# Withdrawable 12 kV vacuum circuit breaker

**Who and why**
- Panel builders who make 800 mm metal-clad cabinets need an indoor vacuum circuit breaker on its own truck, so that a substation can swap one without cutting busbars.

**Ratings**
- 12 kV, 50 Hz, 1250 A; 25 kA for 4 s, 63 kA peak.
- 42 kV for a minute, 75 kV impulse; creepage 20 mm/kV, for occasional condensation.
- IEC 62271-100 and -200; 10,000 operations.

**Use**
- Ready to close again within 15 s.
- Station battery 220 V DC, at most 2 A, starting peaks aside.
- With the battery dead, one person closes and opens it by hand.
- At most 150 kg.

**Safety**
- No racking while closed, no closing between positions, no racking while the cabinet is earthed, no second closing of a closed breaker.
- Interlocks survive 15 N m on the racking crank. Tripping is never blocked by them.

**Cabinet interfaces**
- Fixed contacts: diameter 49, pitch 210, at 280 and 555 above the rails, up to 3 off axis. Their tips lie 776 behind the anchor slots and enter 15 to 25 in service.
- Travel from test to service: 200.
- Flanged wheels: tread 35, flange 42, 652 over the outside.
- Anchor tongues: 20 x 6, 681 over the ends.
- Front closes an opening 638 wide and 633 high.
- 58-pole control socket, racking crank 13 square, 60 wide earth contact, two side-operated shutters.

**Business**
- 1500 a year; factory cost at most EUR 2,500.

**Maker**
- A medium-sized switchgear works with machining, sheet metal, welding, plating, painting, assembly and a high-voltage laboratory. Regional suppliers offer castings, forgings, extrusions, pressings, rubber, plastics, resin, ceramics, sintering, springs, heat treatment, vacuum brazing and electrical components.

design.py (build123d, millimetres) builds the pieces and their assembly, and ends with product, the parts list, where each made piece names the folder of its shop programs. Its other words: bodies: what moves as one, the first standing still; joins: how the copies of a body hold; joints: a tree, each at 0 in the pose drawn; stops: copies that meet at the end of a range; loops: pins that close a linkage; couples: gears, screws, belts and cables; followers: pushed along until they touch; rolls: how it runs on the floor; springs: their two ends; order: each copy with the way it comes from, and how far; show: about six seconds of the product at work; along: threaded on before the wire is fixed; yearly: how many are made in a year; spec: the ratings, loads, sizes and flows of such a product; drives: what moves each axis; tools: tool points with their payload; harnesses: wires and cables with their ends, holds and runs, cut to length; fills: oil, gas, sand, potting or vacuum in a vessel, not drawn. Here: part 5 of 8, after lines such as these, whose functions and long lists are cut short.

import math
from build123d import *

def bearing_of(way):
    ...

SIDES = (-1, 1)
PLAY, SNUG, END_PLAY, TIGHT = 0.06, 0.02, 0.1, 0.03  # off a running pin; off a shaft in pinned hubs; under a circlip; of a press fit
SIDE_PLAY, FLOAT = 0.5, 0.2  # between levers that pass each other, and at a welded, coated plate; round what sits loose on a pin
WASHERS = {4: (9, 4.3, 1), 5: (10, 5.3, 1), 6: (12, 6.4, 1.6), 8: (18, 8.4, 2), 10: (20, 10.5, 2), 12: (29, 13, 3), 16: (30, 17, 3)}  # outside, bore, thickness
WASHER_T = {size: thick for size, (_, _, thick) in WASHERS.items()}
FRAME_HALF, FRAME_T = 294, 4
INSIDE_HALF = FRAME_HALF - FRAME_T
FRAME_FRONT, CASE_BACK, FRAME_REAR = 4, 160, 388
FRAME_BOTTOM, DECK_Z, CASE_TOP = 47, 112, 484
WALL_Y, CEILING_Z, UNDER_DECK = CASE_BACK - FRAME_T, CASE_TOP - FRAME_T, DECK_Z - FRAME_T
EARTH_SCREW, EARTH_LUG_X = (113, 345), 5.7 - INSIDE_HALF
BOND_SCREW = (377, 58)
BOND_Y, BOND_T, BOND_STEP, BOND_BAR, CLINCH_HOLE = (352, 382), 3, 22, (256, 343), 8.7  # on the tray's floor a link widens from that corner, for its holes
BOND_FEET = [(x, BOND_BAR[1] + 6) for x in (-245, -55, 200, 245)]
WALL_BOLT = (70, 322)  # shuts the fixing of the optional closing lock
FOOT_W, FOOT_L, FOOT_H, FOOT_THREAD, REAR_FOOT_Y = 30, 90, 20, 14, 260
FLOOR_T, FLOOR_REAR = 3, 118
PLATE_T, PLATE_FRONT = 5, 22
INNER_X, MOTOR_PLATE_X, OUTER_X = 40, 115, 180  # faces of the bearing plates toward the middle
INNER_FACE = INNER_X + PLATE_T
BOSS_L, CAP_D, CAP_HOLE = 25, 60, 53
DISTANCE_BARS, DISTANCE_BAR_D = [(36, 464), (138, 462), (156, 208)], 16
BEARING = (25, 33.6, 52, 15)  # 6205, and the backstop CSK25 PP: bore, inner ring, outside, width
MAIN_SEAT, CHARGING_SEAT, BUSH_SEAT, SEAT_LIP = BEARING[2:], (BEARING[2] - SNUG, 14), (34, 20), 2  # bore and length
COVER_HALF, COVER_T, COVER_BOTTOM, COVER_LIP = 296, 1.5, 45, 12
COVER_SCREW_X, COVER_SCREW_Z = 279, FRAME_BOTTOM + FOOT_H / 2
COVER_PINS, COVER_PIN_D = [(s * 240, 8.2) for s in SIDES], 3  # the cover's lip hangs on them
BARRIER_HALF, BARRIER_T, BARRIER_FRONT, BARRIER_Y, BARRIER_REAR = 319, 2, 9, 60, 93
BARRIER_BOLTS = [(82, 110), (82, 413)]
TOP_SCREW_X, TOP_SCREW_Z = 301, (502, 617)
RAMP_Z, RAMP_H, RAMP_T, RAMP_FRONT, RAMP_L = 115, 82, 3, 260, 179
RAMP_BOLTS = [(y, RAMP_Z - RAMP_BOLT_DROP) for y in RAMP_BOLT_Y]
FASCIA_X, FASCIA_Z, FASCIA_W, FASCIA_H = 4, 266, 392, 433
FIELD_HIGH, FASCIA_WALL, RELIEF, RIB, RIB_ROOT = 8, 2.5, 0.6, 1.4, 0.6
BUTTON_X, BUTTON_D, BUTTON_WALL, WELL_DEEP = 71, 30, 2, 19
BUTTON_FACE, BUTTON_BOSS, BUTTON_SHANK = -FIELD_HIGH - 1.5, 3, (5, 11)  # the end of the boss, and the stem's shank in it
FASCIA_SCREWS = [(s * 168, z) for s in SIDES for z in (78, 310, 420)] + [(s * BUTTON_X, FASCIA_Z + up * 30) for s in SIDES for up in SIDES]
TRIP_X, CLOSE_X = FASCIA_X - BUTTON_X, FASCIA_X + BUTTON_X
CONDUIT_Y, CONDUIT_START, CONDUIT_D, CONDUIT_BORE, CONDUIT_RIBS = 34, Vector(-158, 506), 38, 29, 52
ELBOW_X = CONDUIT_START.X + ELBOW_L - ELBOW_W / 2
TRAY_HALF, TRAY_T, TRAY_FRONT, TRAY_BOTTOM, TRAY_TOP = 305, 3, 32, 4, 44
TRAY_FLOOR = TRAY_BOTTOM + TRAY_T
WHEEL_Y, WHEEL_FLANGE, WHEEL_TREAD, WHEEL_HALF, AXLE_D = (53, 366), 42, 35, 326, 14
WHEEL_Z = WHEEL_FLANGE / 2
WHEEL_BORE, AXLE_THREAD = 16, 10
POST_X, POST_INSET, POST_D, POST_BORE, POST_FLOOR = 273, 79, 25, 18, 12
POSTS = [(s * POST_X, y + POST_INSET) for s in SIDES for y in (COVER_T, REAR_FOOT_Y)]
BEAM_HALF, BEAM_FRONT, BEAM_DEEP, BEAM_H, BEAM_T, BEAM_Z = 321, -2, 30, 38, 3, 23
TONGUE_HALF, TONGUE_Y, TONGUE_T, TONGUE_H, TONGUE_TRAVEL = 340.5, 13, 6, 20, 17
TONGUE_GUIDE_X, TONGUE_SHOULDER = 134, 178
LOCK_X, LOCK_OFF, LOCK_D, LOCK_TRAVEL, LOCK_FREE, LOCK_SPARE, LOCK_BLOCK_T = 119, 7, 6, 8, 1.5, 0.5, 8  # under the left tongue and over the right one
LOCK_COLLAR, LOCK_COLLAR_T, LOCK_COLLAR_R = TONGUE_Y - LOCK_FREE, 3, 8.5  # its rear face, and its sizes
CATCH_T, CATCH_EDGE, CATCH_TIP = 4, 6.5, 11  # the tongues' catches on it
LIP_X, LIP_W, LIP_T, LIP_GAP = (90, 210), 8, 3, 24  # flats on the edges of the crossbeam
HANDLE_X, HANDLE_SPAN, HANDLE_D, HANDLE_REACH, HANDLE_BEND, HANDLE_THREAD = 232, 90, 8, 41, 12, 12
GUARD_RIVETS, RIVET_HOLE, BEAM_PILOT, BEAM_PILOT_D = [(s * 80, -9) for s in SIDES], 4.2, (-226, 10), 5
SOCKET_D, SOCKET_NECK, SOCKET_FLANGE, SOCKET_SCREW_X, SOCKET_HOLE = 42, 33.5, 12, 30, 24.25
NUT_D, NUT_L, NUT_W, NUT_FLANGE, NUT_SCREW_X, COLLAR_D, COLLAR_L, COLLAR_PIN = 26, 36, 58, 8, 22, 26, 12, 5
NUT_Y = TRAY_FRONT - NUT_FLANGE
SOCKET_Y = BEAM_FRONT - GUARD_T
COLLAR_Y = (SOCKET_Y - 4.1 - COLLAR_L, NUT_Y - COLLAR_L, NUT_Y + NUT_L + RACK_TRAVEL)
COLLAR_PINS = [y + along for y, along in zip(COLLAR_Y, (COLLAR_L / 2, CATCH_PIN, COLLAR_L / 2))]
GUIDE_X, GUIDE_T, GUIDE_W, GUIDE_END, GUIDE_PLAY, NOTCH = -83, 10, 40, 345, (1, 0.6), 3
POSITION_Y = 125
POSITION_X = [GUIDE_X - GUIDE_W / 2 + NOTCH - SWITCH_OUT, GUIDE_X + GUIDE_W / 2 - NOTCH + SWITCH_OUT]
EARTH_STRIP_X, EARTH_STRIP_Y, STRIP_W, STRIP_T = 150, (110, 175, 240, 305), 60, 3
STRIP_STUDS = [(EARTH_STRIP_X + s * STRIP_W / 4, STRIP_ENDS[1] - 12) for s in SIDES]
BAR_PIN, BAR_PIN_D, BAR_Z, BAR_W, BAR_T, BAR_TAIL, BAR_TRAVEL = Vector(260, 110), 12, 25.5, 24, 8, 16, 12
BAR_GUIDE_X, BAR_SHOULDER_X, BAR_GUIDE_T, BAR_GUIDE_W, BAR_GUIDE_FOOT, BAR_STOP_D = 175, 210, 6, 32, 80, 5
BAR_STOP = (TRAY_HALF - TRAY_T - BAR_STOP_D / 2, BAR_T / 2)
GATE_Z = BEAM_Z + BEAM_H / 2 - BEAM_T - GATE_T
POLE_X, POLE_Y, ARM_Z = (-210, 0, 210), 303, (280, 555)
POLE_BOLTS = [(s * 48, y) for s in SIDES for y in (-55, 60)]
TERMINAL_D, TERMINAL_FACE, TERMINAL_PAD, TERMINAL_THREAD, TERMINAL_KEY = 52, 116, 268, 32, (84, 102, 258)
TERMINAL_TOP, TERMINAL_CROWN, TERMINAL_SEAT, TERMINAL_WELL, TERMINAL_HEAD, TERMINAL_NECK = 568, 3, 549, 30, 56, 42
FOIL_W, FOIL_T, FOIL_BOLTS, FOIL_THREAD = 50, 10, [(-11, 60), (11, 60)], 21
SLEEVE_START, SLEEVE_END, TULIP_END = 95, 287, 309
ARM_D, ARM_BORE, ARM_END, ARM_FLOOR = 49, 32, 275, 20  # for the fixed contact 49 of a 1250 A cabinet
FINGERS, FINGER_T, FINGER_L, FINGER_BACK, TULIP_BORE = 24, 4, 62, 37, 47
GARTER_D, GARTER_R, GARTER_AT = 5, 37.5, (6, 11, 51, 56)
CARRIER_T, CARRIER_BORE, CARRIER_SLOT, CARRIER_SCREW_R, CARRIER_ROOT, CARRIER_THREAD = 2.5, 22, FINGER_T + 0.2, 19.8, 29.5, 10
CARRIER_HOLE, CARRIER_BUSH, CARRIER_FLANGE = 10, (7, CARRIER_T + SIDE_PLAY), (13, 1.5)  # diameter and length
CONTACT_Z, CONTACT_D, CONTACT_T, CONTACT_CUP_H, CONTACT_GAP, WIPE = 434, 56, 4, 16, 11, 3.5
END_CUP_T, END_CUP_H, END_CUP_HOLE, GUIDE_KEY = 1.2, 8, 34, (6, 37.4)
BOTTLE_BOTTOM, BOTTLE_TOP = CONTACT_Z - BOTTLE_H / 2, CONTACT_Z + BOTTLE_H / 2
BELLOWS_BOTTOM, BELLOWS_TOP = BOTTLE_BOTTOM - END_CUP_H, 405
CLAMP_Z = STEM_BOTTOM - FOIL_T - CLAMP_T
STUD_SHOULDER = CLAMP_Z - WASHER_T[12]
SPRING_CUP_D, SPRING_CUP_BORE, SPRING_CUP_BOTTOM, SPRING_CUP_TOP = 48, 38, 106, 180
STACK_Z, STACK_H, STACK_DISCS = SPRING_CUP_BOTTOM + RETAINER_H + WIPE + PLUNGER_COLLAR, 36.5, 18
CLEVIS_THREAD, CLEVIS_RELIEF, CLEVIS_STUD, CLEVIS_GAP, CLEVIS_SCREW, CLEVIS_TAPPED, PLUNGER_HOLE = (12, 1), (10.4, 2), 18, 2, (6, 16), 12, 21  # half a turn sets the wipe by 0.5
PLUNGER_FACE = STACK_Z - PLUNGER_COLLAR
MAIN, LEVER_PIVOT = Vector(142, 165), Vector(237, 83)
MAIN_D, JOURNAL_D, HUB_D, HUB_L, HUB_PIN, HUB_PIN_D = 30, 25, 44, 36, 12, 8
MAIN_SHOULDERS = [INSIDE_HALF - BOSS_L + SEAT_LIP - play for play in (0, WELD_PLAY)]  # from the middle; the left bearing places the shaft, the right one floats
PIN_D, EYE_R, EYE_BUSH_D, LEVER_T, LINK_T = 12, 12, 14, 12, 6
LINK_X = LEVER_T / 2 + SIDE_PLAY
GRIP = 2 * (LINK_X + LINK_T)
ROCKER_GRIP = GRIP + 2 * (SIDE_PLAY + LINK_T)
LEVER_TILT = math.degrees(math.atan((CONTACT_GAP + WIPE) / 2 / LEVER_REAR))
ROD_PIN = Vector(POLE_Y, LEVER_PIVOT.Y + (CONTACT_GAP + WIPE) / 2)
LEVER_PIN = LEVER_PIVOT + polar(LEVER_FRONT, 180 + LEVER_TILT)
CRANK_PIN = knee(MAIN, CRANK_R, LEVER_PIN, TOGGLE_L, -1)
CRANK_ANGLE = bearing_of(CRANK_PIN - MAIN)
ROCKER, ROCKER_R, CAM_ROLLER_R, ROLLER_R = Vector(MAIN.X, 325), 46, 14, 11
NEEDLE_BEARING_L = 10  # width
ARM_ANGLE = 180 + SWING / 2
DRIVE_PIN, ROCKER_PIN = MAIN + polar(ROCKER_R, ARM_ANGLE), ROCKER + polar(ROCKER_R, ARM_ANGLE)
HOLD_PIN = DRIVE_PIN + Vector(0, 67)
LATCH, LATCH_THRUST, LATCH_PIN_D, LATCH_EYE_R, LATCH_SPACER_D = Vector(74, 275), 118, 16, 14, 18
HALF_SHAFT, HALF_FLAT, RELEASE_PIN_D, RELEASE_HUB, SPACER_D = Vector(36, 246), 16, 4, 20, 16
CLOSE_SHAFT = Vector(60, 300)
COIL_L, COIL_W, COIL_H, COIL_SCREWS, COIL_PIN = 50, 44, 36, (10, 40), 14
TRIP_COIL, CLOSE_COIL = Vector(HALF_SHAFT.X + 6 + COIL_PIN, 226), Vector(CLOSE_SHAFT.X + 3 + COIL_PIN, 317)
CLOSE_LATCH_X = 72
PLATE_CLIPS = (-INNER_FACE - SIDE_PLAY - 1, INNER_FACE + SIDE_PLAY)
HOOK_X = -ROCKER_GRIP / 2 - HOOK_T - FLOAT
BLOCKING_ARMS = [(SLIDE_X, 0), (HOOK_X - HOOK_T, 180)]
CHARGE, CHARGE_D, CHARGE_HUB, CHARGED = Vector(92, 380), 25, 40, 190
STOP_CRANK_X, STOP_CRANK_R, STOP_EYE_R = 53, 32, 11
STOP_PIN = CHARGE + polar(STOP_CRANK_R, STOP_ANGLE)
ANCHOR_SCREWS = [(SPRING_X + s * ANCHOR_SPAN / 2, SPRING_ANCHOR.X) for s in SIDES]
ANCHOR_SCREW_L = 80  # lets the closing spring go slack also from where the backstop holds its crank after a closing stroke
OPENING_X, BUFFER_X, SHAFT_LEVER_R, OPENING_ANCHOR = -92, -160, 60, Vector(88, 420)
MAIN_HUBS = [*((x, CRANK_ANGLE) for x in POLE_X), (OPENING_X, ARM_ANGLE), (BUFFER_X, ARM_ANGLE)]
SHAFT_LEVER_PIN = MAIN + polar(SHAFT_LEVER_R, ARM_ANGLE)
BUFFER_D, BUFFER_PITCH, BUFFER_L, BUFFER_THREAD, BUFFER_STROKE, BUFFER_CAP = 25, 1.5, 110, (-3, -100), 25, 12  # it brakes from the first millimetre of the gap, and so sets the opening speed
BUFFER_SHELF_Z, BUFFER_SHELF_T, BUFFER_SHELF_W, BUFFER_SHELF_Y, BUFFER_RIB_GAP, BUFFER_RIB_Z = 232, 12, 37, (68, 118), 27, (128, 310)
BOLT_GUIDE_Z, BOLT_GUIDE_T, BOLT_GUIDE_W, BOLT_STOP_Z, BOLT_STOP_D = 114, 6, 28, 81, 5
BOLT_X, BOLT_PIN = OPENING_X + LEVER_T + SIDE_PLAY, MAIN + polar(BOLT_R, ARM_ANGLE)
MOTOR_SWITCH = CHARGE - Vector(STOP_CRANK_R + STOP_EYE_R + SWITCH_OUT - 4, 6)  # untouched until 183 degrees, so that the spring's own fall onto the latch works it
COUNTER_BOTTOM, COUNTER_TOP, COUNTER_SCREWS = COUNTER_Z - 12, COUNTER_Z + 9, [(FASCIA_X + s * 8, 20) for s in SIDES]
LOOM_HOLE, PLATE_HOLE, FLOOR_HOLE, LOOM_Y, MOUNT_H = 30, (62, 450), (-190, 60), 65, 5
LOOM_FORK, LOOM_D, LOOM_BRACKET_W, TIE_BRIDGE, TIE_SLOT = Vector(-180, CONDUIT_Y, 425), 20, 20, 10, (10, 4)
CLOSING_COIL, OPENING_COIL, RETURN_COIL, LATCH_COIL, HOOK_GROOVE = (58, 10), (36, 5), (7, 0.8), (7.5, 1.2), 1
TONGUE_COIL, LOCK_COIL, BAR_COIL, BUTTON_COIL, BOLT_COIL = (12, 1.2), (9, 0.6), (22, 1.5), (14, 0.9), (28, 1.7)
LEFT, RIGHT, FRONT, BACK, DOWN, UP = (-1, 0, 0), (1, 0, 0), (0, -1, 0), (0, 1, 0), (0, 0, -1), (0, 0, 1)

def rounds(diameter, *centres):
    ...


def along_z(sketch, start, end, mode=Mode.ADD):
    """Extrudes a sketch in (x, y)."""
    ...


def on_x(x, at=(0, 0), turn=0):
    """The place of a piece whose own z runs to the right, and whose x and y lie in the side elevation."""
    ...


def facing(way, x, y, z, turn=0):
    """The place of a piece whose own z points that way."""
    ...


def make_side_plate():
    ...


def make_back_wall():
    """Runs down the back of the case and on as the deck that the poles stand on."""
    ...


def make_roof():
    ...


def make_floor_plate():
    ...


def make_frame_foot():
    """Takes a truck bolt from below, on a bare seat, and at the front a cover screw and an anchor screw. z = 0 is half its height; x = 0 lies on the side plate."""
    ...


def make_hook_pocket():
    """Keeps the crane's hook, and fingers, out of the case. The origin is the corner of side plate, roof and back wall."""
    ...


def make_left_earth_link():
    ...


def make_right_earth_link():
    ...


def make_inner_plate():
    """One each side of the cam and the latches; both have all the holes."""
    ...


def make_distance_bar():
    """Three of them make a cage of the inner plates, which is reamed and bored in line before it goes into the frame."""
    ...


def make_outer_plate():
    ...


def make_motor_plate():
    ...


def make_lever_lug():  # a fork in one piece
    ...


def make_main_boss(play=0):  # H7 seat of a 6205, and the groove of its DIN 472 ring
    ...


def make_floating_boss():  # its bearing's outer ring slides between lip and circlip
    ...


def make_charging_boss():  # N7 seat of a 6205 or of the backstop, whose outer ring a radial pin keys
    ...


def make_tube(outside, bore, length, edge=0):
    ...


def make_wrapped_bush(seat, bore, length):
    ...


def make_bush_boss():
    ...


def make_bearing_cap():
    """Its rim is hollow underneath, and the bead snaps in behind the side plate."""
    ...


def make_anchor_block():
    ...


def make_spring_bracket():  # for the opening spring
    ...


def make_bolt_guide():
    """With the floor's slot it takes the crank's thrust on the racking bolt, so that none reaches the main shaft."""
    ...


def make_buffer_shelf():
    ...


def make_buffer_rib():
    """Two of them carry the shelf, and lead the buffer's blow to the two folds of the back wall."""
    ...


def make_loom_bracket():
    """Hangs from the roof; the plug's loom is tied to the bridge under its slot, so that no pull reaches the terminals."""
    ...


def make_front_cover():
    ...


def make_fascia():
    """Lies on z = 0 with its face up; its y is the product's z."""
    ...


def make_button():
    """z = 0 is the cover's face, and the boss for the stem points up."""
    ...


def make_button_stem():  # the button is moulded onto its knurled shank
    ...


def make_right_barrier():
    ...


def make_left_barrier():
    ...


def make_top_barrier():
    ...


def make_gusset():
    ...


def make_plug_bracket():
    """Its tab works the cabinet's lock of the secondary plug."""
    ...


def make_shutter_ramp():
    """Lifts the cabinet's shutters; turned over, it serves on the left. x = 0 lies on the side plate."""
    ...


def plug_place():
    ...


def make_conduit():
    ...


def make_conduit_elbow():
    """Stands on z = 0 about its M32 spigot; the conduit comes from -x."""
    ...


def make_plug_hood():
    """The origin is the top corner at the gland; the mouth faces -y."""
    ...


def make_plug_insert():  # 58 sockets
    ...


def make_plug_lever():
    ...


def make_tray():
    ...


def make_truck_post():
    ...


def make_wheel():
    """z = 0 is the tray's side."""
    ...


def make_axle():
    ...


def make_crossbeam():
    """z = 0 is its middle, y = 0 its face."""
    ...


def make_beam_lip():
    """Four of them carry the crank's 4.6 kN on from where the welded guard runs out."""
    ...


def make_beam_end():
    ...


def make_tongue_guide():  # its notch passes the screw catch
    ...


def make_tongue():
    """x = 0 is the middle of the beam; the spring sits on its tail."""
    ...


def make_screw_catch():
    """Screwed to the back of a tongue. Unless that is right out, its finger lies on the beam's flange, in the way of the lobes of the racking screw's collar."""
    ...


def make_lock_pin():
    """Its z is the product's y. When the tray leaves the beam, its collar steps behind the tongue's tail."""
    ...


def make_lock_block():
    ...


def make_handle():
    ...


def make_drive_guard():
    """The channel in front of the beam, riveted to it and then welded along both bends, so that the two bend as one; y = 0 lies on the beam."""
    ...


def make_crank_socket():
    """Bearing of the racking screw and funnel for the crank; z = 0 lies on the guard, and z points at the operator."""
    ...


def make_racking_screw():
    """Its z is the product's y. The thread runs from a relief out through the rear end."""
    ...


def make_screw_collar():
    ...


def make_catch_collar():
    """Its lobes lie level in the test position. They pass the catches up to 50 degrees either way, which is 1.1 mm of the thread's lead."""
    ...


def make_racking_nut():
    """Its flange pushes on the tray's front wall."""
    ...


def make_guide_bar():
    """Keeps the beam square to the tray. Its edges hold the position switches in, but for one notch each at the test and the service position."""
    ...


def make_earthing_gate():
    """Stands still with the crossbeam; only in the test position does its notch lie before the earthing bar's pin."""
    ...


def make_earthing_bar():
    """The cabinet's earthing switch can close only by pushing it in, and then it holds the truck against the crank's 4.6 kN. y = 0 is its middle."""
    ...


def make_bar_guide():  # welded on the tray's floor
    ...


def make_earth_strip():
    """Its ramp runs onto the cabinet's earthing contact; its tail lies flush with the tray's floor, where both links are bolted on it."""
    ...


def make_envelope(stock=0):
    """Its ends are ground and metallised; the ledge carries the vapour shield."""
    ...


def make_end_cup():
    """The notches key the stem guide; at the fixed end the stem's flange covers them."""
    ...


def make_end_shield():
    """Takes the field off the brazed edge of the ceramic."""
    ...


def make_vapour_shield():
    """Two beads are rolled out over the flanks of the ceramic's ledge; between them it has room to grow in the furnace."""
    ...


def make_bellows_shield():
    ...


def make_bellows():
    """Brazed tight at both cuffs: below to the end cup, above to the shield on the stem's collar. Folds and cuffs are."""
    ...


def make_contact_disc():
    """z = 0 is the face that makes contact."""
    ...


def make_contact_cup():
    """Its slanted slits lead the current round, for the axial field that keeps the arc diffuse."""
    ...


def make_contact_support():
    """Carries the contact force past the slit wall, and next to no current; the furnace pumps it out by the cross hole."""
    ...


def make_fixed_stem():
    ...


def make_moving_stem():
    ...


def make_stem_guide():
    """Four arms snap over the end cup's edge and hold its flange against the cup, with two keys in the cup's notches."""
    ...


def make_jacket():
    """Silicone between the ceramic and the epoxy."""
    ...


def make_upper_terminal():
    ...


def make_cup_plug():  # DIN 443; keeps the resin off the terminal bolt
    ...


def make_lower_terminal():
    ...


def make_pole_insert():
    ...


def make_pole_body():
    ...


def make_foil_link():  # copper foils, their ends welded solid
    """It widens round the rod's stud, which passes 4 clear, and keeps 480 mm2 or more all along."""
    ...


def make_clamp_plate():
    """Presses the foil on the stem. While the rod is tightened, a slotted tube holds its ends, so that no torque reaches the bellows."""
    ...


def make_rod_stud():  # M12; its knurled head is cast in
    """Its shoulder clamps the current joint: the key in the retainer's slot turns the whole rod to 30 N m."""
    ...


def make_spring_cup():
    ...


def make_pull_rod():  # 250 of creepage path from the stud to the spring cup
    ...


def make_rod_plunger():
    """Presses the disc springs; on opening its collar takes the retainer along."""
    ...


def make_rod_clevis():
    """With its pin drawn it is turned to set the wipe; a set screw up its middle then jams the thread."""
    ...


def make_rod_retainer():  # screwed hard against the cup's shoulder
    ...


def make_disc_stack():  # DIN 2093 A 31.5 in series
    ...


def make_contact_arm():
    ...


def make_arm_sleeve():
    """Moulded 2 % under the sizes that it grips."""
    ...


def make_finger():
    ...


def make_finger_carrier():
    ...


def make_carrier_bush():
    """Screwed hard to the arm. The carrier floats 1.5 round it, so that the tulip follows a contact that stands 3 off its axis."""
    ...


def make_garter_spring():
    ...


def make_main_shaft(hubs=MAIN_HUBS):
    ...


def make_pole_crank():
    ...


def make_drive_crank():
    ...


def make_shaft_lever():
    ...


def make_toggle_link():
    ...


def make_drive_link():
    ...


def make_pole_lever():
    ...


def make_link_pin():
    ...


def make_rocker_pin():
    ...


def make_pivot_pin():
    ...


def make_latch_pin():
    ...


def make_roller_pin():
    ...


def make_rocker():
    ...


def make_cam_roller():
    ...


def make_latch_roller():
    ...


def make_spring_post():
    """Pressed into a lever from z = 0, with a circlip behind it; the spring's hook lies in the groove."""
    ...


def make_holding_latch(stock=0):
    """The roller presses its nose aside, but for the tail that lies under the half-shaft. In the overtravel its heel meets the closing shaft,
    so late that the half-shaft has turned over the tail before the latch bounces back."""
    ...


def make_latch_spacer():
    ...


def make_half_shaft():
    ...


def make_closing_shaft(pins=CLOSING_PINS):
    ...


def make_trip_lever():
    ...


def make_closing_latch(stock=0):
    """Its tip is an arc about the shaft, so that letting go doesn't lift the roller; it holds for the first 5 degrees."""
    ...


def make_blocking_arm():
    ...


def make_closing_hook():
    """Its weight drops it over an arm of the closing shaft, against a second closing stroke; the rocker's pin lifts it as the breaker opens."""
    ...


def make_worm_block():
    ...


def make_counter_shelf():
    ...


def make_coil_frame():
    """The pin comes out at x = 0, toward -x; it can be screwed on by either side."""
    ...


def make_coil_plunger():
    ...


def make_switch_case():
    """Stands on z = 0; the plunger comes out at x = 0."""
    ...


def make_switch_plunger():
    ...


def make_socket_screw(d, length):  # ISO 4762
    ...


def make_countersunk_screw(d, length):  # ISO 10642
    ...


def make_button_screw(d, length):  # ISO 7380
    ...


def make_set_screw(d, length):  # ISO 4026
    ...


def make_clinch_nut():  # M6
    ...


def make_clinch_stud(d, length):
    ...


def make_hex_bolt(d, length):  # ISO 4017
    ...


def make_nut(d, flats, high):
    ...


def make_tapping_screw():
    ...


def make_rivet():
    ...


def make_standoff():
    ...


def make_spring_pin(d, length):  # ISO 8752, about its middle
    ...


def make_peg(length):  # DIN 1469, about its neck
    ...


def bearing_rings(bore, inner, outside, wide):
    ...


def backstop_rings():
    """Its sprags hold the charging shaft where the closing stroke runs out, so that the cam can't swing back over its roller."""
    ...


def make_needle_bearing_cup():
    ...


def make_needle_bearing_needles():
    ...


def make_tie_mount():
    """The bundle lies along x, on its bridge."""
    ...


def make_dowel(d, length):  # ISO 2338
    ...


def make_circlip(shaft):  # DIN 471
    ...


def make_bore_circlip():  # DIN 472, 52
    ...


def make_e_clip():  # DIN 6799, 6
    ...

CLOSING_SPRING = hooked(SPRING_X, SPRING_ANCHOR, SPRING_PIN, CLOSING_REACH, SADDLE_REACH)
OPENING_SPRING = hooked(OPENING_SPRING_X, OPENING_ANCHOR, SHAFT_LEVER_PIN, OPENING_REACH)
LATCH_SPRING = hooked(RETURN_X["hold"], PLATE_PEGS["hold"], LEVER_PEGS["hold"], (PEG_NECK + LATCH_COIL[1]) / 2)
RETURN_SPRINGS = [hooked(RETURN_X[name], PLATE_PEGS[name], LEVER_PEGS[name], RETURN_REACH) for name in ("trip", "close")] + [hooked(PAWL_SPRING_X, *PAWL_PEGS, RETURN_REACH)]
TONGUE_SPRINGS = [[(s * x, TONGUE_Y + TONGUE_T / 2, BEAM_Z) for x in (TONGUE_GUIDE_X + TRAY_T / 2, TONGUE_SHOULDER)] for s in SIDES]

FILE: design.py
LOCK_SPRINGS = [[(s * LOCK_X, y, BEAM_Z + s * LOCK_OFF) for y in (BEAM_FRONT + BEAM_T, LOCK_COLLAR - LOCK_COLLAR_T)] for s in SIDES]
BAR_SPRING = [(x, BAR_PIN.Y, BAR_Z + BAR_T / 2) for x in (BAR_GUIDE_X, BAR_SHOULDER_X)]
BOLT_SPRING = [(BOLT_X, BOLT_PIN.X, z) for z in (FRAME_BOTTOM + FLOOR_T, BOLT_STOP_Z - BOLT_STOP_D / 2)]

BUTTON_SPRINGS = [[(x, y, FASCIA_Z) for y in (WELL_DEEP - FASCIA_WALL, BUTTON_FACE + BUTTON_WALL)] for x in (TRIP_X, CLOSE_X)]


def make_spring(outside, wire, ends):
    return make_tube(outside, outside - 2 * wire, math.dist(*ends))


def make_tension_spring(outside, wire, ends):
    """Drawn as far as the middle of each hook's wire; the hooks are open toward +x."""
    length, radius = math.dist(*ends), (outside - wire) / 2
    with BuildPart() as spring:
        revolve(Plane.XY.offset(radius) * rounds(wire, (radius, 0)), Axis((0, 0, radius), BACK), 270)
        split(bisect_by=Plane.XY)
        along_z(rounds(outside), 2 * radius - wire / 4, 2 * radius + wire)
        along_z(rounds(outside) - rounds(outside - 2 * wire), 2 * radius + wire, length / 2)
        mirror(about=Plane.XY.offset(length / 2))
    return spring.part


def make_closing_spring():  # 1070 N discharged, 3320 N charged
    return make_tension_spring(*CLOSING_COIL, CLOSING_SPRING)


def make_opening_spring():  # 790 N closed; 410 N open, which beats the air's pressure on the bellows by half
    return make_tension_spring(*OPENING_COIL, OPENING_SPRING)


def make_return_spring():
    return make_tension_spring(*RETURN_COIL, RETURN_SPRINGS[0])


def make_latch_spring():  # throws the holding latch in while the cam passes its crest
    return make_tension_spring(*LATCH_COIL, LATCH_SPRING)


def make_tongue_spring():
    return make_spring(*TONGUE_COIL, TONGUE_SPRINGS[0])


def make_lock_spring():
    return make_spring(*LOCK_COIL, LOCK_SPRINGS[0])


def make_bar_spring():
    return make_spring(*BAR_COIL, BAR_SPRING)


def make_bolt_spring():
    return make_spring(*BOLT_COIL, BOLT_SPRING)


def make_button_spring():
    return make_spring(*BUTTON_COIL, BUTTON_SPRINGS[0])


def between(start, end):
    return Plane(start, z_dir=Vector(end) - Vector(start)).location


def hung(start, end):
    """The place of a tension spring on two pins that lie along x, with its hooks open to the rear."""
    way = Vector(end) - Vector(start)
    return Plane(start, x_dir=way.cross(Vector(RIGHT)) * way.Z, z_dir=way).location


def on_poles(*places):
    return [Pos(x, POLE_Y) * place for x in POLE_X for place in places or [Pos()]]


def on_arms(*places):
    return [facing(BACK, x, POLE_Y, z) * place for x in POLE_X for z in ARM_Z for place in places or [Pos()]]


def across(x, at, angle):
    """The place of a cross pin, square to the arm that points at that angle."""
    return on_x(x, at, angle) * Rot(90, 0, 0)


SWITCHES = [Pos(POSITION_X[0], POSITION_Y, TRAY_FLOOR), Pos(POSITION_X[1], POSITION_Y, TRAY_FLOOR) * Rot(0, 0, 180), on_x(INNER_FACE, MOTOR_SWITCH)]
COILS = [on_x(s * (INNER_FACE + COIL_W / 2), at) * Rot(90 + 90 * s, 0, 0) for s, at in zip(SIDES, (TRIP_COIL, CLOSE_COIL))]
TIES = {  # the piece that carries each tie mount, the mount's place, and the bundle's diameter
    "head": ("Side plate-1", facing(RIGHT, -INSIDE_HALF, LOOM_Y, 375, 90), 9),
    "side high": ("Side plate-1", facing(RIGHT, -INSIDE_HALF, 25, 260, 90), 11),
    "side low": ("Side plate-1", facing(RIGHT, -INSIDE_HALF, 25, 165, 90), 11),
    "floor left": ("Floor plate-1", Pos(-230, 22, FRAME_BOTTOM + FLOOR_T), 6),
    "floor right": ("Floor plate-1", Pos(-105, 22, FRAME_BOTTOM + FLOOR_T), 5),
    "roof left": ("Roof-1", facing(DOWN, -110, 75, CEILING_Z), 10),
    "roof right": ("Roof-1", facing(DOWN, 0, PLATE_HOLE[0], CEILING_Z), 9),
    "plate high": ("Inner plate-1", facing(LEFT, -INNER_FACE, 115, 425, 90), 5),
    "plate low": ("Inner plate-1", facing(LEFT, -INNER_FACE, 102, 295, 90), 5),
    "wall high": ("Back wall-1", facing(FRONT, 108, WALL_Y, 425, 90), 5),
    "wall low": ("Back wall-1", facing(FRONT, 108, WALL_Y, 315, 90), 5),
    "tray left": ("Tray-1", Pos(-160, 62, TRAY_FLOOR), 8),
    "tray rear": ("Tray-1", Pos(-165, 160, TRAY_FLOOR) * Rot(0, 0, 90), 6),
}


if __name__ == "__main__":
    over = Rot(180, 0, 0)
    side_plate, inner_plate, foot, lug = make_side_plate(), make_inner_plate(), make_frame_foot(), make_lever_lug()
    bush_boss, charging_boss, cap = make_bush_boss(), make_charging_boss(), make_bearing_cap()
    gusset, ramp, button, button_spring = make_gusset(), make_shutter_ramp(), make_button(), make_button_spring()
    post, wheel, axle, collar = make_truck_post(), make_wheel(), make_axle(), make_screw_collar()
    beam_end, tongue_guide, tongue, tongue_spring, handle = make_beam_end(), make_tongue_guide(), make_tongue(), make_tongue_spring(), make_handle()
    envelope, end_cup, vapour_shield, bellows_shield, bellows = make_envelope(), make_end_cup(), make_vapour_shield(), make_bellows_shield(), make_bellows()
    contact_disc, contact_cup, fixed_stem, moving_stem, stem_guide = make_contact_disc(), make_contact_cup(), make_fixed_stem(), make_moving_stem(), make_stem_guide()
    end_shield, contact_support, getter, cup_plug = make_end_shield(), make_contact_support(), make_tube(50, 40, 0.4), make_cup_plug()
    jacket, upper_terminal, lower_terminal, pole_insert, pole_body = make_jacket(), make_upper_terminal(), make_lower_terminal(), make_pole_insert(), make_pole_body()
    foil_link, rod_stud, spring_cup, pull_rod = make_foil_link(), make_rod_stud(), make_spring_cup(), make_pull_rod()
    rod_plunger, rod_clevis, rod_retainer, disc_stack, clamp_plate = make_rod_plunger(), make_rod_clevis(), make_rod_retainer(), make_disc_stack(), make_clamp_plate()
    arm, sleeve, finger, carrier, garter = make_contact_arm(), make_arm_sleeve(), make_finger(), make_finger_carrier(), make_garter_spring()
    pole_crank, shaft_lever, toggle_link, drive_link, pole_lever = make_pole_crank(), make_shaft_lever(), make_toggle_link(), make_drive_link(), make_pole_lever()
    link_pin, latch_roller, latch_spacer, spring_post = make_link_pin(), make_latch_roller(), make_latch_spacer(), make_spring_post()
    return_spring, worm_block = make_return_spring(), make_worm_block()
    coil_frame, coil_plunger, switch_case, switch_plunger = make_coil_frame(), make_coil_plunger(), make_switch_case(), make_switch_plunger()
    screw = {size: make_socket_screw(*size) for size in ((4, 6), (4, 10), (4, 20), (4, 30), (5, 8), (5, 12), (5, 20), (6, 10), (6, 16), (8, 20), (8, 30), (8, ANCHOR_SCREW_L), (10, 20), (10, 30), (12, 50), (16, 50))}
    nut = {d: make_nut(d, flats, high) for d, flats, high in ((4, 7, 3.2), (5, 8, 4.7), (6, 10, 5.2), (8, 13, 6.8), (10, 16, 8.4), (BUFFER_D, 32, 8), (32, 41, 7))}
    bolt, tapping, rivet, standoff = make_hex_bolt(6, 10), make_tapping_screw(), make_rivet(), make_standoff()
    washer = {size: make_tube(*sizes) for size, sizes in WASHERS.items()}
    wheel_bush, strip_screw = make_wrapped_bush(WHEEL_BORE, AXLE_D, 15), make_countersunk_screw(4, 12)
    hub_pin, collar_pin, lever_pin = make_spring_pin(HUB_PIN_D, CHARGE_HUB), make_spring_pin(COLLAR_PIN, 24), make_spring_pin(RELEASE_PIN_D, RELEASE_HUB)
    long_peg, short_peg, blocking_arm, tie_mount = make_peg(30), make_peg(20), make_blocking_arm(), make_tie_mount()
    circlip, large_circlip, bore_circlip, e_clip = make_circlip(12), make_circlip(25), make_bore_circlip(), make_e_clip()
    (inner_ring, outer_ring), (backstop_inner, backstop_outer) = bearing_rings(*BEARING), backstop_rings()
    main_bush, eye_bush = make_wrapped_bush(BUSH_SEAT[0], MAIN_D, BUSH_SEAT[1]), make_wrapped_bush(EYE_BUSH_D, PIN_D, LEVER_T)
    carrier_bush, carrier_screw = make_carrier_bush(), make_button_screw(4, 12)

    boss_x, tongue_y, cover_z = INSIDE_HALF - BOSS_L, TONGUE_Y + TONGUE_T / 2, COVER_SCREW_Z
    main_ends = [facing((s, 0, 0), s * boss_x, MAIN.X, MAIN.Y) for s in SIDES]
    main_bearings = [facing((s, 0, 0), s * x, MAIN.X, MAIN.Y) for s, x in zip(SIDES, MAIN_SHOULDERS)]
    wheels = [facing((s, 0, 0), s * TRAY_HALF, y, WHEEL_Z) for s in SIDES for y in WHEEL_Y]
    top_screws = [facing(FRONT, s * TOP_SCREW_X, BARRIER_Y - BARRIER_T * (2 if s > 0 else 1), z) for s in SIDES for z in TOP_SCREW_Z]
    foil_screws = on_poles(*[facing(DOWN, *at, TERMINAL_PAD - FOIL_T) for at in FOIL_BOLTS])
    carrier_bushes = on_arms(*[Pos(s * CARRIER_SCREW_R, 0, ARM_END) for s in SIDES])
    link_pins = [facing(LEFT if x > 0 else RIGHT, x, at.X, at.Y) for at in (CRANK_PIN, LEVER_PIN, LEVER_PIVOT, ROD_PIN) for x in POLE_X] + [facing(LEFT, 0, DRIVE_PIN.X, DRIVE_PIN.Y)]
    bushed_eyes = [(x, at) for at in (CRANK_PIN, LEVER_PIN, LEVER_PIVOT) for x in POLE_X] + [(0, DRIVE_PIN)]
    roller_pins = [on_x(0, HOLD_PIN), on_x(STOP_CRANK_X + GRIP / 2, STOP_PIN)]
    rollers = [on_x(-LEVER_T / 2, HOLD_PIN), on_x(STOP_CRANK_X + LEVER_T + SIDE_PLAY, STOP_PIN)]
    needle_bearings = [place * Pos(0, 0, (LEVER_T - NEEDLE_BEARING_L) / 2) for place in (*rollers, on_x(-LEVER_T / 2, ROCKER_PIN))]
    barrier_bolts = [facing((s, 0, 0), s * (FRAME_HALF + BARRIER_T), *at) for s in SIDES for at in BARRIER_BOLTS]
    top_nuts = [facing(BACK, s * TOP_SCREW_X, BARRIER_Y + BARRIER_T, z) for s in SIDES for z in TOP_SCREW_Z]

    assembly = Compound(children=[
        *[on_x(x) * side_plate for x in (-FRAME_HALF, INSIDE_HALF)],  # Side plate
        Pos() * make_back_wall(),  # Back wall-1
        Pos(0, 0, CEILING_Z) * make_roof(),  # Roof-1
        Pos(0, 0, FRAME_BOTTOM) * make_floor_plate(),  # Floor plate-1
        *[Pos(s * INSIDE_HALF, y, cover_z) * Rot(0, 90 + 90 * s, 0) * foot for s in SIDES for y in (COVER_T, REAR_FOOT_Y)],  # Frame foot
        *[facing((-s, 0, 0), s * INSIDE_HALF, WALL_Y, CEILING_Z, 135 - 45 * s) * make_hook_pocket() for s in SIDES],  # Hook pocket
        *[on_x(x) * inner_plate for x in (-INNER_FACE, INNER_X)],  # Inner plate
        *[on_x(0, at) * make_distance_bar() for at in DISTANCE_BARS],  # Distance bar
        on_x(MOTOR_PLATE_X) * make_motor_plate(),  # Motor plate-1
        on_x(OUTER_X) * make_outer_plate(),  # Outer plate-1
        *[on_x(x, LEVER_PIVOT) * lug for x in POLE_X],  # Lever lug
        main_ends[0] * make_main_boss(),  # Main boss-1
        main_ends[1] * make_floating_boss(),  # Floating boss-1
        *[facing((s, 0, 0), s * INNER_FACE, MAIN.X, MAIN.Y) * bush_boss for s in SIDES],  # Bush boss
        *[facing(way, x, CHARGE.X, CHARGE.Y) * charging_boss for way, x in ((RIGHT, -INNER_X), (LEFT, OUTER_X))],  # Charging boss
        Pos(*ANCHOR_SCREWS[0], FRAME_BOTTOM + FLOOR_T) * make_anchor_block(),  # Anchor block-1
        on_x(OPENING_X - LEVER_T / 2, OPENING_ANCHOR) * make_spring_bracket(),  # Spring bracket-1
        Pos(BOLT_X, BOLT_PIN.X, BOLT_GUIDE_Z) * make_bolt_guide(),  # Bolt guide-1
        Pos(BUFFER_X, SHAFT_LEVER_PIN.X, BUFFER_SHELF_Z) * make_buffer_shelf(),  # Buffer shelf-1
        *[on_x(BUFFER_X + side) * make_buffer_rib() for side in (-BUFFER_RIB_GAP / 2 - PLATE_T, BUFFER_RIB_GAP / 2)],  # Buffer rib
        Pos(0, 0, COUNTER_BOTTOM) * make_counter_shelf(),  # Counter shelf-1
        facing(FRONT, *LOOM_FORK) * Pos(0, 0, LOOM_D / 2) * make_loom_bracket(),  # Loom bracket-1
        *[place * Pos(0, 0, BOSS_L + FRAME_T) * cap for place in main_ends],  # Bearing cap
        facing(LEFT, -FRAME_HALF, *EARTH_SCREW) * make_hex_bolt(5, 20),  # Earth screw-1
        on_x(-INSIDE_HALF, EARTH_SCREW) * washer[5],  # Earth washer-1
        *[on_x(x, EARTH_SCREW) * nut[5] for x in (WASHER_T[5] - INSIDE_HALF, EARTH_LUG_X + 1)],  # Earth nut
        *[Pos(*at, CASE_TOP - 1.5) * make_spring_pin(COVER_PIN_D, 8) for at in COVER_PINS],  # Cover pin
        facing(BACK, WALL_BOLT[0], CASE_BACK, WALL_BOLT[1]) * bolt,  # Wall bolt-1

        Pos() * make_front_cover(),  # Front cover-1
        *[facing(FRONT, s * COVER_SCREW_X, 0, cover_z) * screw[5, 12] for s in SIDES],  # Cover screw
        facing(FRONT, FASCIA_X, 0, 0) * make_fascia(),  # Fascia-1
        *[facing(BACK, FASCIA_X + x, COVER_T, z) * tapping for x, z in FASCIA_SCREWS],  # Fascia screw
        facing(BACK, TRIP_X, 0, FASCIA_Z) * button,  # Trip button-1
        facing(BACK, CLOSE_X, 0, FASCIA_Z) * button,  # Close button-1
        *[facing(BACK, x, 0, FASCIA_Z) * make_button_stem() for x in (TRIP_X, CLOSE_X)],  # Button stem
        *[between(*ends) * button_spring for ends in BUTTON_SPRINGS],  # Button spring
        *[facing(BACK, x, WELL_DEEP + SNUG, FASCIA_Z) * e_clip for x in (TRIP_X, CLOSE_X)],  # Button clip
        Pos() * make_left_barrier(),  # Left barrier-1
        Pos() * make_right_barrier(),  # Right barrier-1
        *[place * washer[6] for place in barrier_bolts],  # Barrier washer
        *[place * Pos(0, 0, WASHER_T[6]) * bolt for place in barrier_bolts],  # Barrier bolt
        Pos() * make_top_barrier(),  # Top barrier-1
        *[on_x(x) * gusset for x in (-INSIDE_HALF - BARRIER_T, INSIDE_HALF)],  # Gusset
        Pos() * make_plug_bracket(),  # Plug bracket-1
        *[place * washer[6] for place in top_screws + top_nuts],  # Top washer
        *[place * Pos(0, 0, WASHER_T[6]) * screw[6, 16] for place in top_screws],  # Top screw
        *[place * Pos(0, 0, WASHER_T[6]) * nut[6] for place in top_nuts],  # Top nut
        *[Pos(s * FRAME_HALF, RAMP_FRONT, RAMP_Z) * Rot(0, 90 - 90 * s, 0) * ramp for s in SIDES],  # Shutter ramp
        *[facing((s, 0, 0), s * (FRAME_HALF + RAMP_T), *at) * bolt for s in SIDES for at in RAMP_BOLTS],  # Ramp bolt

        Pos(ELBOW_X, CONDUIT_Y, CASE_TOP) * make_conduit_elbow(),  # Conduit elbow-1
        facing(DOWN, ELBOW_X, CONDUIT_Y, CEILING_Z) * nut[32],  # Elbow nut-1
        facing(FRONT, 0, CONDUIT_Y, 0) * make_conduit(),  # Conduit-1
        plug_place() * make_plug_hood(),  # Plug hood-1
        plug_place() * make_plug_insert(),  # Plug insert-1
        plug_place() * make_plug_lever(),  # Plug lever-1

        Pos() * make_tray(),  # Tray-1
        *[Pos(*at, TRAY_FLOOR) * post for at in POSTS],  # Truck post
        *[facing(DOWN, *at, FRAME_BOTTOM - POST_FLOOR) * screw[10, 30] for at in POSTS],  # Truck bolt
        *[place * wheel for place in wheels],  # Wheel
        *[place * Pos(0, 0, 1.5) * wheel_bush for place in wheels],  # Wheel bush
        *[place * axle for place in wheels],  # Axle
        *[place * over * Pos(0, 0, TRAY_T) * nut[10] for place in wheels],  # Axle nut
        Pos() * make_earth_strip(),  # Earth strip-1
        *[Pos(*at, TRAY_BOTTOM) * make_clinch_stud(8, 20) for at in STRIP_STUDS],  # Strip stud
        *[facing(DOWN, EARTH_STRIP_X, y, TRAY_BOTTOM - STRIP_T) * strip_screw for y in EARTH_STRIP_Y],  # Strip screw
        *[Pos(EARTH_STRIP_X, y, TRAY_FLOOR) * washer[4] for y in EARTH_STRIP_Y],  # Strip washer
        *[Pos(EARTH_STRIP_X, y, TRAY_FLOOR + WASHER_T[4]) * nut[4] for y in EARTH_STRIP_Y],  # Strip nut
        Pos() * make_left_earth_link(),  # Left earth link-1
        Pos() * make_right_earth_link(),  # Right earth link-1
        *[facing((-s, 0, 0), s * (INSIDE_HALF - BOND_T), *BOND_SCREW) * make_clinch_nut() for s in SIDES],  # Bond nut
        *[facing((s, 0, 0), s * FRAME_HALF, *BOND_SCREW) * washer[6] for s in SIDES],  # Bond washer
        *[facing((s, 0, 0), s * (FRAME_HALF + WASHER_T[6]), *BOND_SCREW) * screw[6, 16] for s in SIDES],  # Bond screw
        *[Pos(*at, TRAY_FLOOR + BOND_T) * washer[5] for at in BOND_FEET],  # Link washer
        *[Pos(*at, TRAY_FLOOR + BOND_T + WASHER_T[5]) * screw[5, 8] for at in BOND_FEET],  # Link screw
        *[Pos(*at, TRAY_FLOOR + BOND_T) * washer[8] for at in STRIP_STUDS],  # Stud washer
        *[Pos(*at, TRAY_FLOOR + BOND_T + WASHER_T[8]) * nut[8] for at in STRIP_STUDS],  # Stud nut
        facing(BACK, 0, NUT_Y, BEAM_Z) * make_racking_nut(),  # Racking nut-1
        *[facing(BACK, s * NUT_SCREW_X, TRAY_FRONT + TRAY_T, BEAM_Z) * screw[6, 10] for s in SIDES],  # Nut screw
        Pos(0, BEAM_FRONT, BEAM_Z) * make_crossbeam(),  # Crossbeam-1
        *[Pos(s * sum(LIP_X) / 2, BEAM_FRONT + BEAM_DEEP + LIP_T / 2, BEAM_Z + up * (LIP_GAP + LIP_W) / 2) * make_beam_lip() for s in SIDES for up in SIDES],  # Beam lip
        *[on_x(s * (BEAM_HALF - TRAY_T / 2), (BEAM_FRONT, BEAM_Z)) * beam_end for s in SIDES],  # Beam end
        *[facing((s, 0, 0), s * TONGUE_GUIDE_X, BEAM_FRONT, BEAM_Z) * tongue_guide for s in SIDES],  # Tongue guide
        Pos(GUIDE_X, 0, BEAM_Z) * make_guide_bar(),  # Guide bar-1
        Pos(0, 0, GATE_Z) * make_earthing_gate(),  # Earthing gate-1
        Pos(0, BAR_PIN.Y, BAR_Z) * make_earthing_bar(),  # Earthing bar-1
        Pos(BAR_PIN.X, BAR_PIN.Y, BAR_Z) * make_dowel(BAR_PIN_D, 14),  # Bar pin-1
        between(*BAR_SPRING) * make_bar_spring(),  # Bar spring-1
        on_x(BAR_GUIDE_X - BAR_GUIDE_T, (BAR_PIN.Y, 0)) * make_bar_guide(),  # Bar guide-1
        facing(BACK, BAR_STOP[0], BAR_PIN.Y, BAR_Z + BAR_STOP[1], 180) * make_spring_pin(BAR_STOP_D, 30),  # Bar stop-1
        *[facing(FRONT, 0, tongue_y, BEAM_Z, 90 - 90 * s) * tongue for s in SIDES],  # Tongue
        *[between(*ends) * tongue_spring for ends in TONGUE_SPRINGS],  # Tongue spring
        *[facing(FRONT, 0, TONGUE_Y + TONGUE_T + CATCH_T / 2, BEAM_Z, 90 - 90 * s) * make_screw_catch() for s in SIDES],  # Screw catch
        *[facing(FRONT, s * LOCK_X, LOCK_COLLAR + LOCK_TRAVEL + LOCK_BLOCK_T, BEAM_Z + s * LOCK_OFF, 90 + 90 * s) * make_lock_block() for s in SIDES],  # Lock block
        *[facing(BACK, s * LOCK_X, 0, BEAM_Z + s * LOCK_OFF) * make_lock_pin() for s in SIDES],  # Lock pin
        *[between(*ends) * make_lock_spring() for ends in LOCK_SPRINGS],  # Lock spring
        *[Pos(s * HANDLE_X, TONGUE_Y, BEAM_Z) * handle for s in SIDES],  # Handle
        *[facing(BACK, s * HANDLE_X + leg * HANDLE_SPAN / 2, TONGUE_Y + TONGUE_T + CATCH_T, BEAM_Z) * screw[5, 20] for s in SIDES for leg in SIDES],  # Handle screw
        Pos(0, BEAM_FRONT, BEAM_Z) * make_drive_guard(),  # Drive guard-1
        *[facing(FRONT, x, SOCKET_Y, BEAM_Z + z) * rivet for x, z in GUARD_RIVETS],  # Guard rivet
        facing(FRONT, 0, SOCKET_Y, BEAM_Z) * make_crank_socket(),  # Crank socket-1
        *[facing(FRONT, s * SOCKET_SCREW_X, SOCKET_Y - SOCKET_FLANGE, BEAM_Z) * screw[8, 30] for s in SIDES],  # Socket screw
        *[facing(BACK, s * SOCKET_SCREW_X, BEAM_FRONT + BEAM_T, BEAM_Z) * nut[8] for s in SIDES],  # Socket nut
        facing(BACK, 0, 0, BEAM_Z) * make_racking_screw(),  # Racking screw-1
        *[facing(BACK, 0, y, BEAM_Z) * collar for y in COLLAR_Y[::2]],  # Screw collar
        facing(BACK, 0, COLLAR_Y[1], BEAM_Z) * make_catch_collar(),  # Catch collar-1
        *[on_x(0, (y, BEAM_Z)) * collar_pin for y in COLLAR_PINS],  # Collar pin

        *[place * pole_body for place in on_poles()],  # Pole body

        *[place * pole_insert for place in on_poles(*[Pos(*at, DECK_Z) for at in POLE_BOLTS])],  # Pole insert
        *[place * washer[10] for place in on_poles(*[facing(DOWN, *at, UNDER_DECK) for at in POLE_BOLTS])],  # Pole washer
        *[place * screw[10, 20] for place in on_poles(*[facing(DOWN, *at, UNDER_DECK - WASHER_T[10]) for at in POLE_BOLTS])],  # Pole bolt
        *[place * envelope for place in on_poles(Pos(0, 0, CONTACT_Z))],  # Envelope
        *[place * vapour_shield for place in on_poles(Pos(0, 0, CONTACT_Z))],  # Vapour shield
        *[place * end_cup for place in on_poles(facing(DOWN, 0, 0, BOTTLE_BOTTOM), Pos(0, 0, BOTTLE_TOP))],  # End cup
        *[place * end_shield for place in on_poles(Pos(0, 0, BELLOWS_BOTTOM), facing(DOWN, 0, 0, BOTTLE_TOP + END_CUP_H))],  # End shield
        *[place * getter for place in on_poles(facing(DOWN, 0, 0, BOTTLE_TOP + END_CUP_H))],  # Getter
        *[place * contact_disc for place in on_poles(facing(DOWN, 0, 0, CONTACT_Z), Pos(0, 0, CONTACT_Z))],  # Contact disc
        *[place * contact_cup for place in on_poles(facing(DOWN, 0, 0, CONTACT_Z - CONTACT_T), Pos(0, 0, CONTACT_Z + CONTACT_T))],  # Contact cup
        *[place * contact_support for place in on_poles(facing(DOWN, 0, 0, CONTACT_Z - CONTACT_T), Pos(0, 0, CONTACT_Z + CONTACT_T))],  # Contact support
        *[place * fixed_stem for place in on_poles()],  # Fixed stem
        *[place * moving_stem for place in on_poles()],  # Moving stem
        *[place * bellows_shield for place in on_poles(Pos(0, 0, BELLOWS_TOP))],  # Bellows shield
        *[place * bellows for place in on_poles(Pos(0, 0, BELLOWS_BOTTOM))],  # Bellows
        *[place * stem_guide for place in on_poles(Pos(0, 0, BELLOWS_BOTTOM - END_CUP_T))],  # Stem guide
        *[place * jacket for place in on_poles(Pos(0, 0, BOTTLE_BOTTOM - END_CUP_T))],  # Jacket
        *[place * upper_terminal for place in on_poles()],  # Upper terminal
        *[place * washer[12] for place in on_poles(Pos(0, 0, TERMINAL_SEAT))],  # Terminal washer
        *[place * screw[12, 50] for place in on_poles(Pos(0, 0, TERMINAL_SEAT + WASHER_T[12]))],  # Terminal bolt
        *[place * cup_plug for place in on_poles(Pos(0, 0, TERMINAL_TOP))],  # Terminal plug
        *[place * lower_terminal for place in on_poles()],  # Lower terminal
        *[place * foil_link for place in on_poles()],  # Foil link
        *[place * washer[8] for place in foil_screws],  # Foil washer
        *[place * Pos(0, 0, WASHER_T[8]) * screw[8, 30] for place in foil_screws],  # Foil screw
        *[place * clamp_plate for place in on_poles(Pos(0, 0, CLAMP_Z))],  # Clamp plate
        *[place * washer[12] for place in on_poles(Pos(0, 0, STUD_SHOULDER))],  # Stem washer
        *[place * rod_stud for place in on_poles()],  # Rod stud
        *[place * pull_rod for place in on_poles()],  # Pull rod
        *[place * spring_cup for place in on_poles()],  # Spring cup
        *[place * disc_stack for place in on_poles(Pos(0, 0, STACK_Z))],  # Contact spring
        *[place * rod_retainer for place in on_poles(Pos(0, 0, SPRING_CUP_BOTTOM))],  # Rod retainer
        *[place * rod_plunger for place in on_poles()],  # Rod plunger
        *[place * rod_clevis for place in on_poles()],  # Rod clevis
        *[place * make_set_screw(*CLEVIS_SCREW) for place in on_poles(facing(DOWN, 0, 0, PLUNGER_FACE + PLUNGER_HOLE - CLEVIS_SCREW[1]))],  # Clevis screw

        *[place * arm for place in on_arms()],  # Contact arm
        *[place * washer[16] for place in on_arms(Pos(0, 0, TERMINAL_FACE + ARM_FLOOR))],  # Arm washer
        *[place * screw[16, 50] for place in on_arms(Pos(0, 0, TERMINAL_FACE + ARM_FLOOR + WASHER_T[16]))],  # Arm bolt
        *[place * sleeve for place in on_arms()],  # Arm sleeve
        *[place * carrier for place in on_arms(Pos(0, 0, ARM_END))],  # Finger carrier
        *[place * carrier_bush for place in carrier_bushes],  # Carrier bush
        *[place * Pos(0, 0, CARRIER_BUSH[1] + CARRIER_FLANGE[1]) * carrier_screw for place in carrier_bushes],  # Carrier screw
        *[place * finger for place in on_arms(*[Rot(0, 0, 360 * k / FINGERS) * facing(FRONT, 0, 0, TULIP_END - FINGER_L) for k in range(FINGERS)])],  # Finger
        *[place * garter for place in on_arms(*[Pos(0, 0, TULIP_END - FINGER_L + at) for at in GARTER_AT])],  # Garter spring

        on_x(0, MAIN) * make_main_shaft(),  # Main shaft-1
        *[place * inner_ring for place in main_bearings],  # Main bearing inner
        *[place * outer_ring for place in main_bearings],  # Main bearing outer
        *[place * Pos(0, 0, MAIN_SEAT[1]) * large_circlip for place in main_bearings],  # Main circlip
        *[place * Pos(0, 0, SEAT_LIP + MAIN_SEAT[1] + END_PLAY) * bore_circlip for place in main_ends],  # Bore circlip
        *[facing((s, 0, 0), s * INNER_FACE, MAIN.X, MAIN.Y) * main_bush for s in SIDES],  # Main bush
        *[on_x(x, MAIN, CRANK_ANGLE) * pole_crank for x in POLE_X[::2]],  # Pole crank
        on_x(0, MAIN, CRANK_ANGLE) * make_drive_crank(),  # Drive crank-1
        *[on_x(x, MAIN, ARM_ANGLE) * shaft_lever for x in (OPENING_X, BUFFER_X)],  # Shaft lever
        *[across(x + HUB_PIN, MAIN, angle) * hub_pin for x, angle in MAIN_HUBS],  # Crank pin
        *[on_x(x + s * (LINK_X + LINK_T / 2), CRANK_PIN, bearing_of(LEVER_PIN - CRANK_PIN)) * toggle_link for x in POLE_X for s in SIDES],  # Toggle link
        *[on_x(x, LEVER_PIVOT, LEVER_TILT) * pole_lever for x in POLE_X],  # Pole lever
        *[on_x(x - LEVER_T / 2, at) * eye_bush for x, at in bushed_eyes],  # Eye bush
        *[place * link_pin for place in link_pins],  # Link pin
        *[place * Pos(0, 0, GRIP / 2 + END_PLAY) * circlip for place in link_pins + roller_pins],  # Link circlip
        *[on_x(s * (LINK_X + LINK_T / 2), DRIVE_PIN, 90) * drive_link for s in SIDES],  # Drive link
        on_x(0, ROCKER, ARM_ANGLE) * make_rocker(),  # Rocker-1
        on_x(0, ROCKER_PIN) * make_rocker_pin(),  # Rocker pin-1
        on_x(ROCKER_GRIP / 2 + END_PLAY, ROCKER_PIN) * circlip,  # Rocker circlip-1
        on_x(-LEVER_T / 2, ROCKER_PIN) * make_cam_roller(),  # Cam roller-1
        *[place * latch_roller for place in rollers],  # Latch roller
        *[place * make_needle_bearing_cup() for place in needle_bearings],  # Roller bearing cup
        *[place * make_needle_bearing_needles() for place in needle_bearings],  # Roller bearing needles
        *[place * make_roller_pin() for place in roller_pins],  # Roller pin
        on_x(0, ROCKER) * make_pivot_pin(),  # Pivot pin-1
        on_x(PLATE_CLIPS[1], ROCKER) * circlip,  # Pivot circlip-1
        on_x(0, LATCH) * make_latch_pin(),  # Latch pin-1
        on_x(PLATE_CLIPS[1], LATCH) * make_circlip(LATCH_PIN_D),  # Latch circlip-1
        on_x(0, LATCH) * make_holding_latch(),  # Holding latch-1
        *[facing((-s, 0, 0), s * INNER_X, LATCH.X, LATCH.Y) * latch_spacer for s in SIDES],  # Latch spacer
        on_x(0, HALF_SHAFT) * make_half_shaft(),  # Half shaft-1
        on_x(TRIP_X, HALF_SHAFT) * make_trip_lever(),  # Trip lever-1
        on_x(0, CLOSE_SHAFT) * make_closing_shaft(),  # Closing shaft-1
        on_x(CLOSE_LATCH_X, CLOSE_SHAFT) * make_closing_latch(),  # Closing latch-1
        *[on_x(x, CLOSE_SHAFT, turn) * blocking_arm for x, turn in BLOCKING_ARMS],  # Blocking arm
        on_x(HOOK_X) * make_closing_hook(),  # Closing hook-1
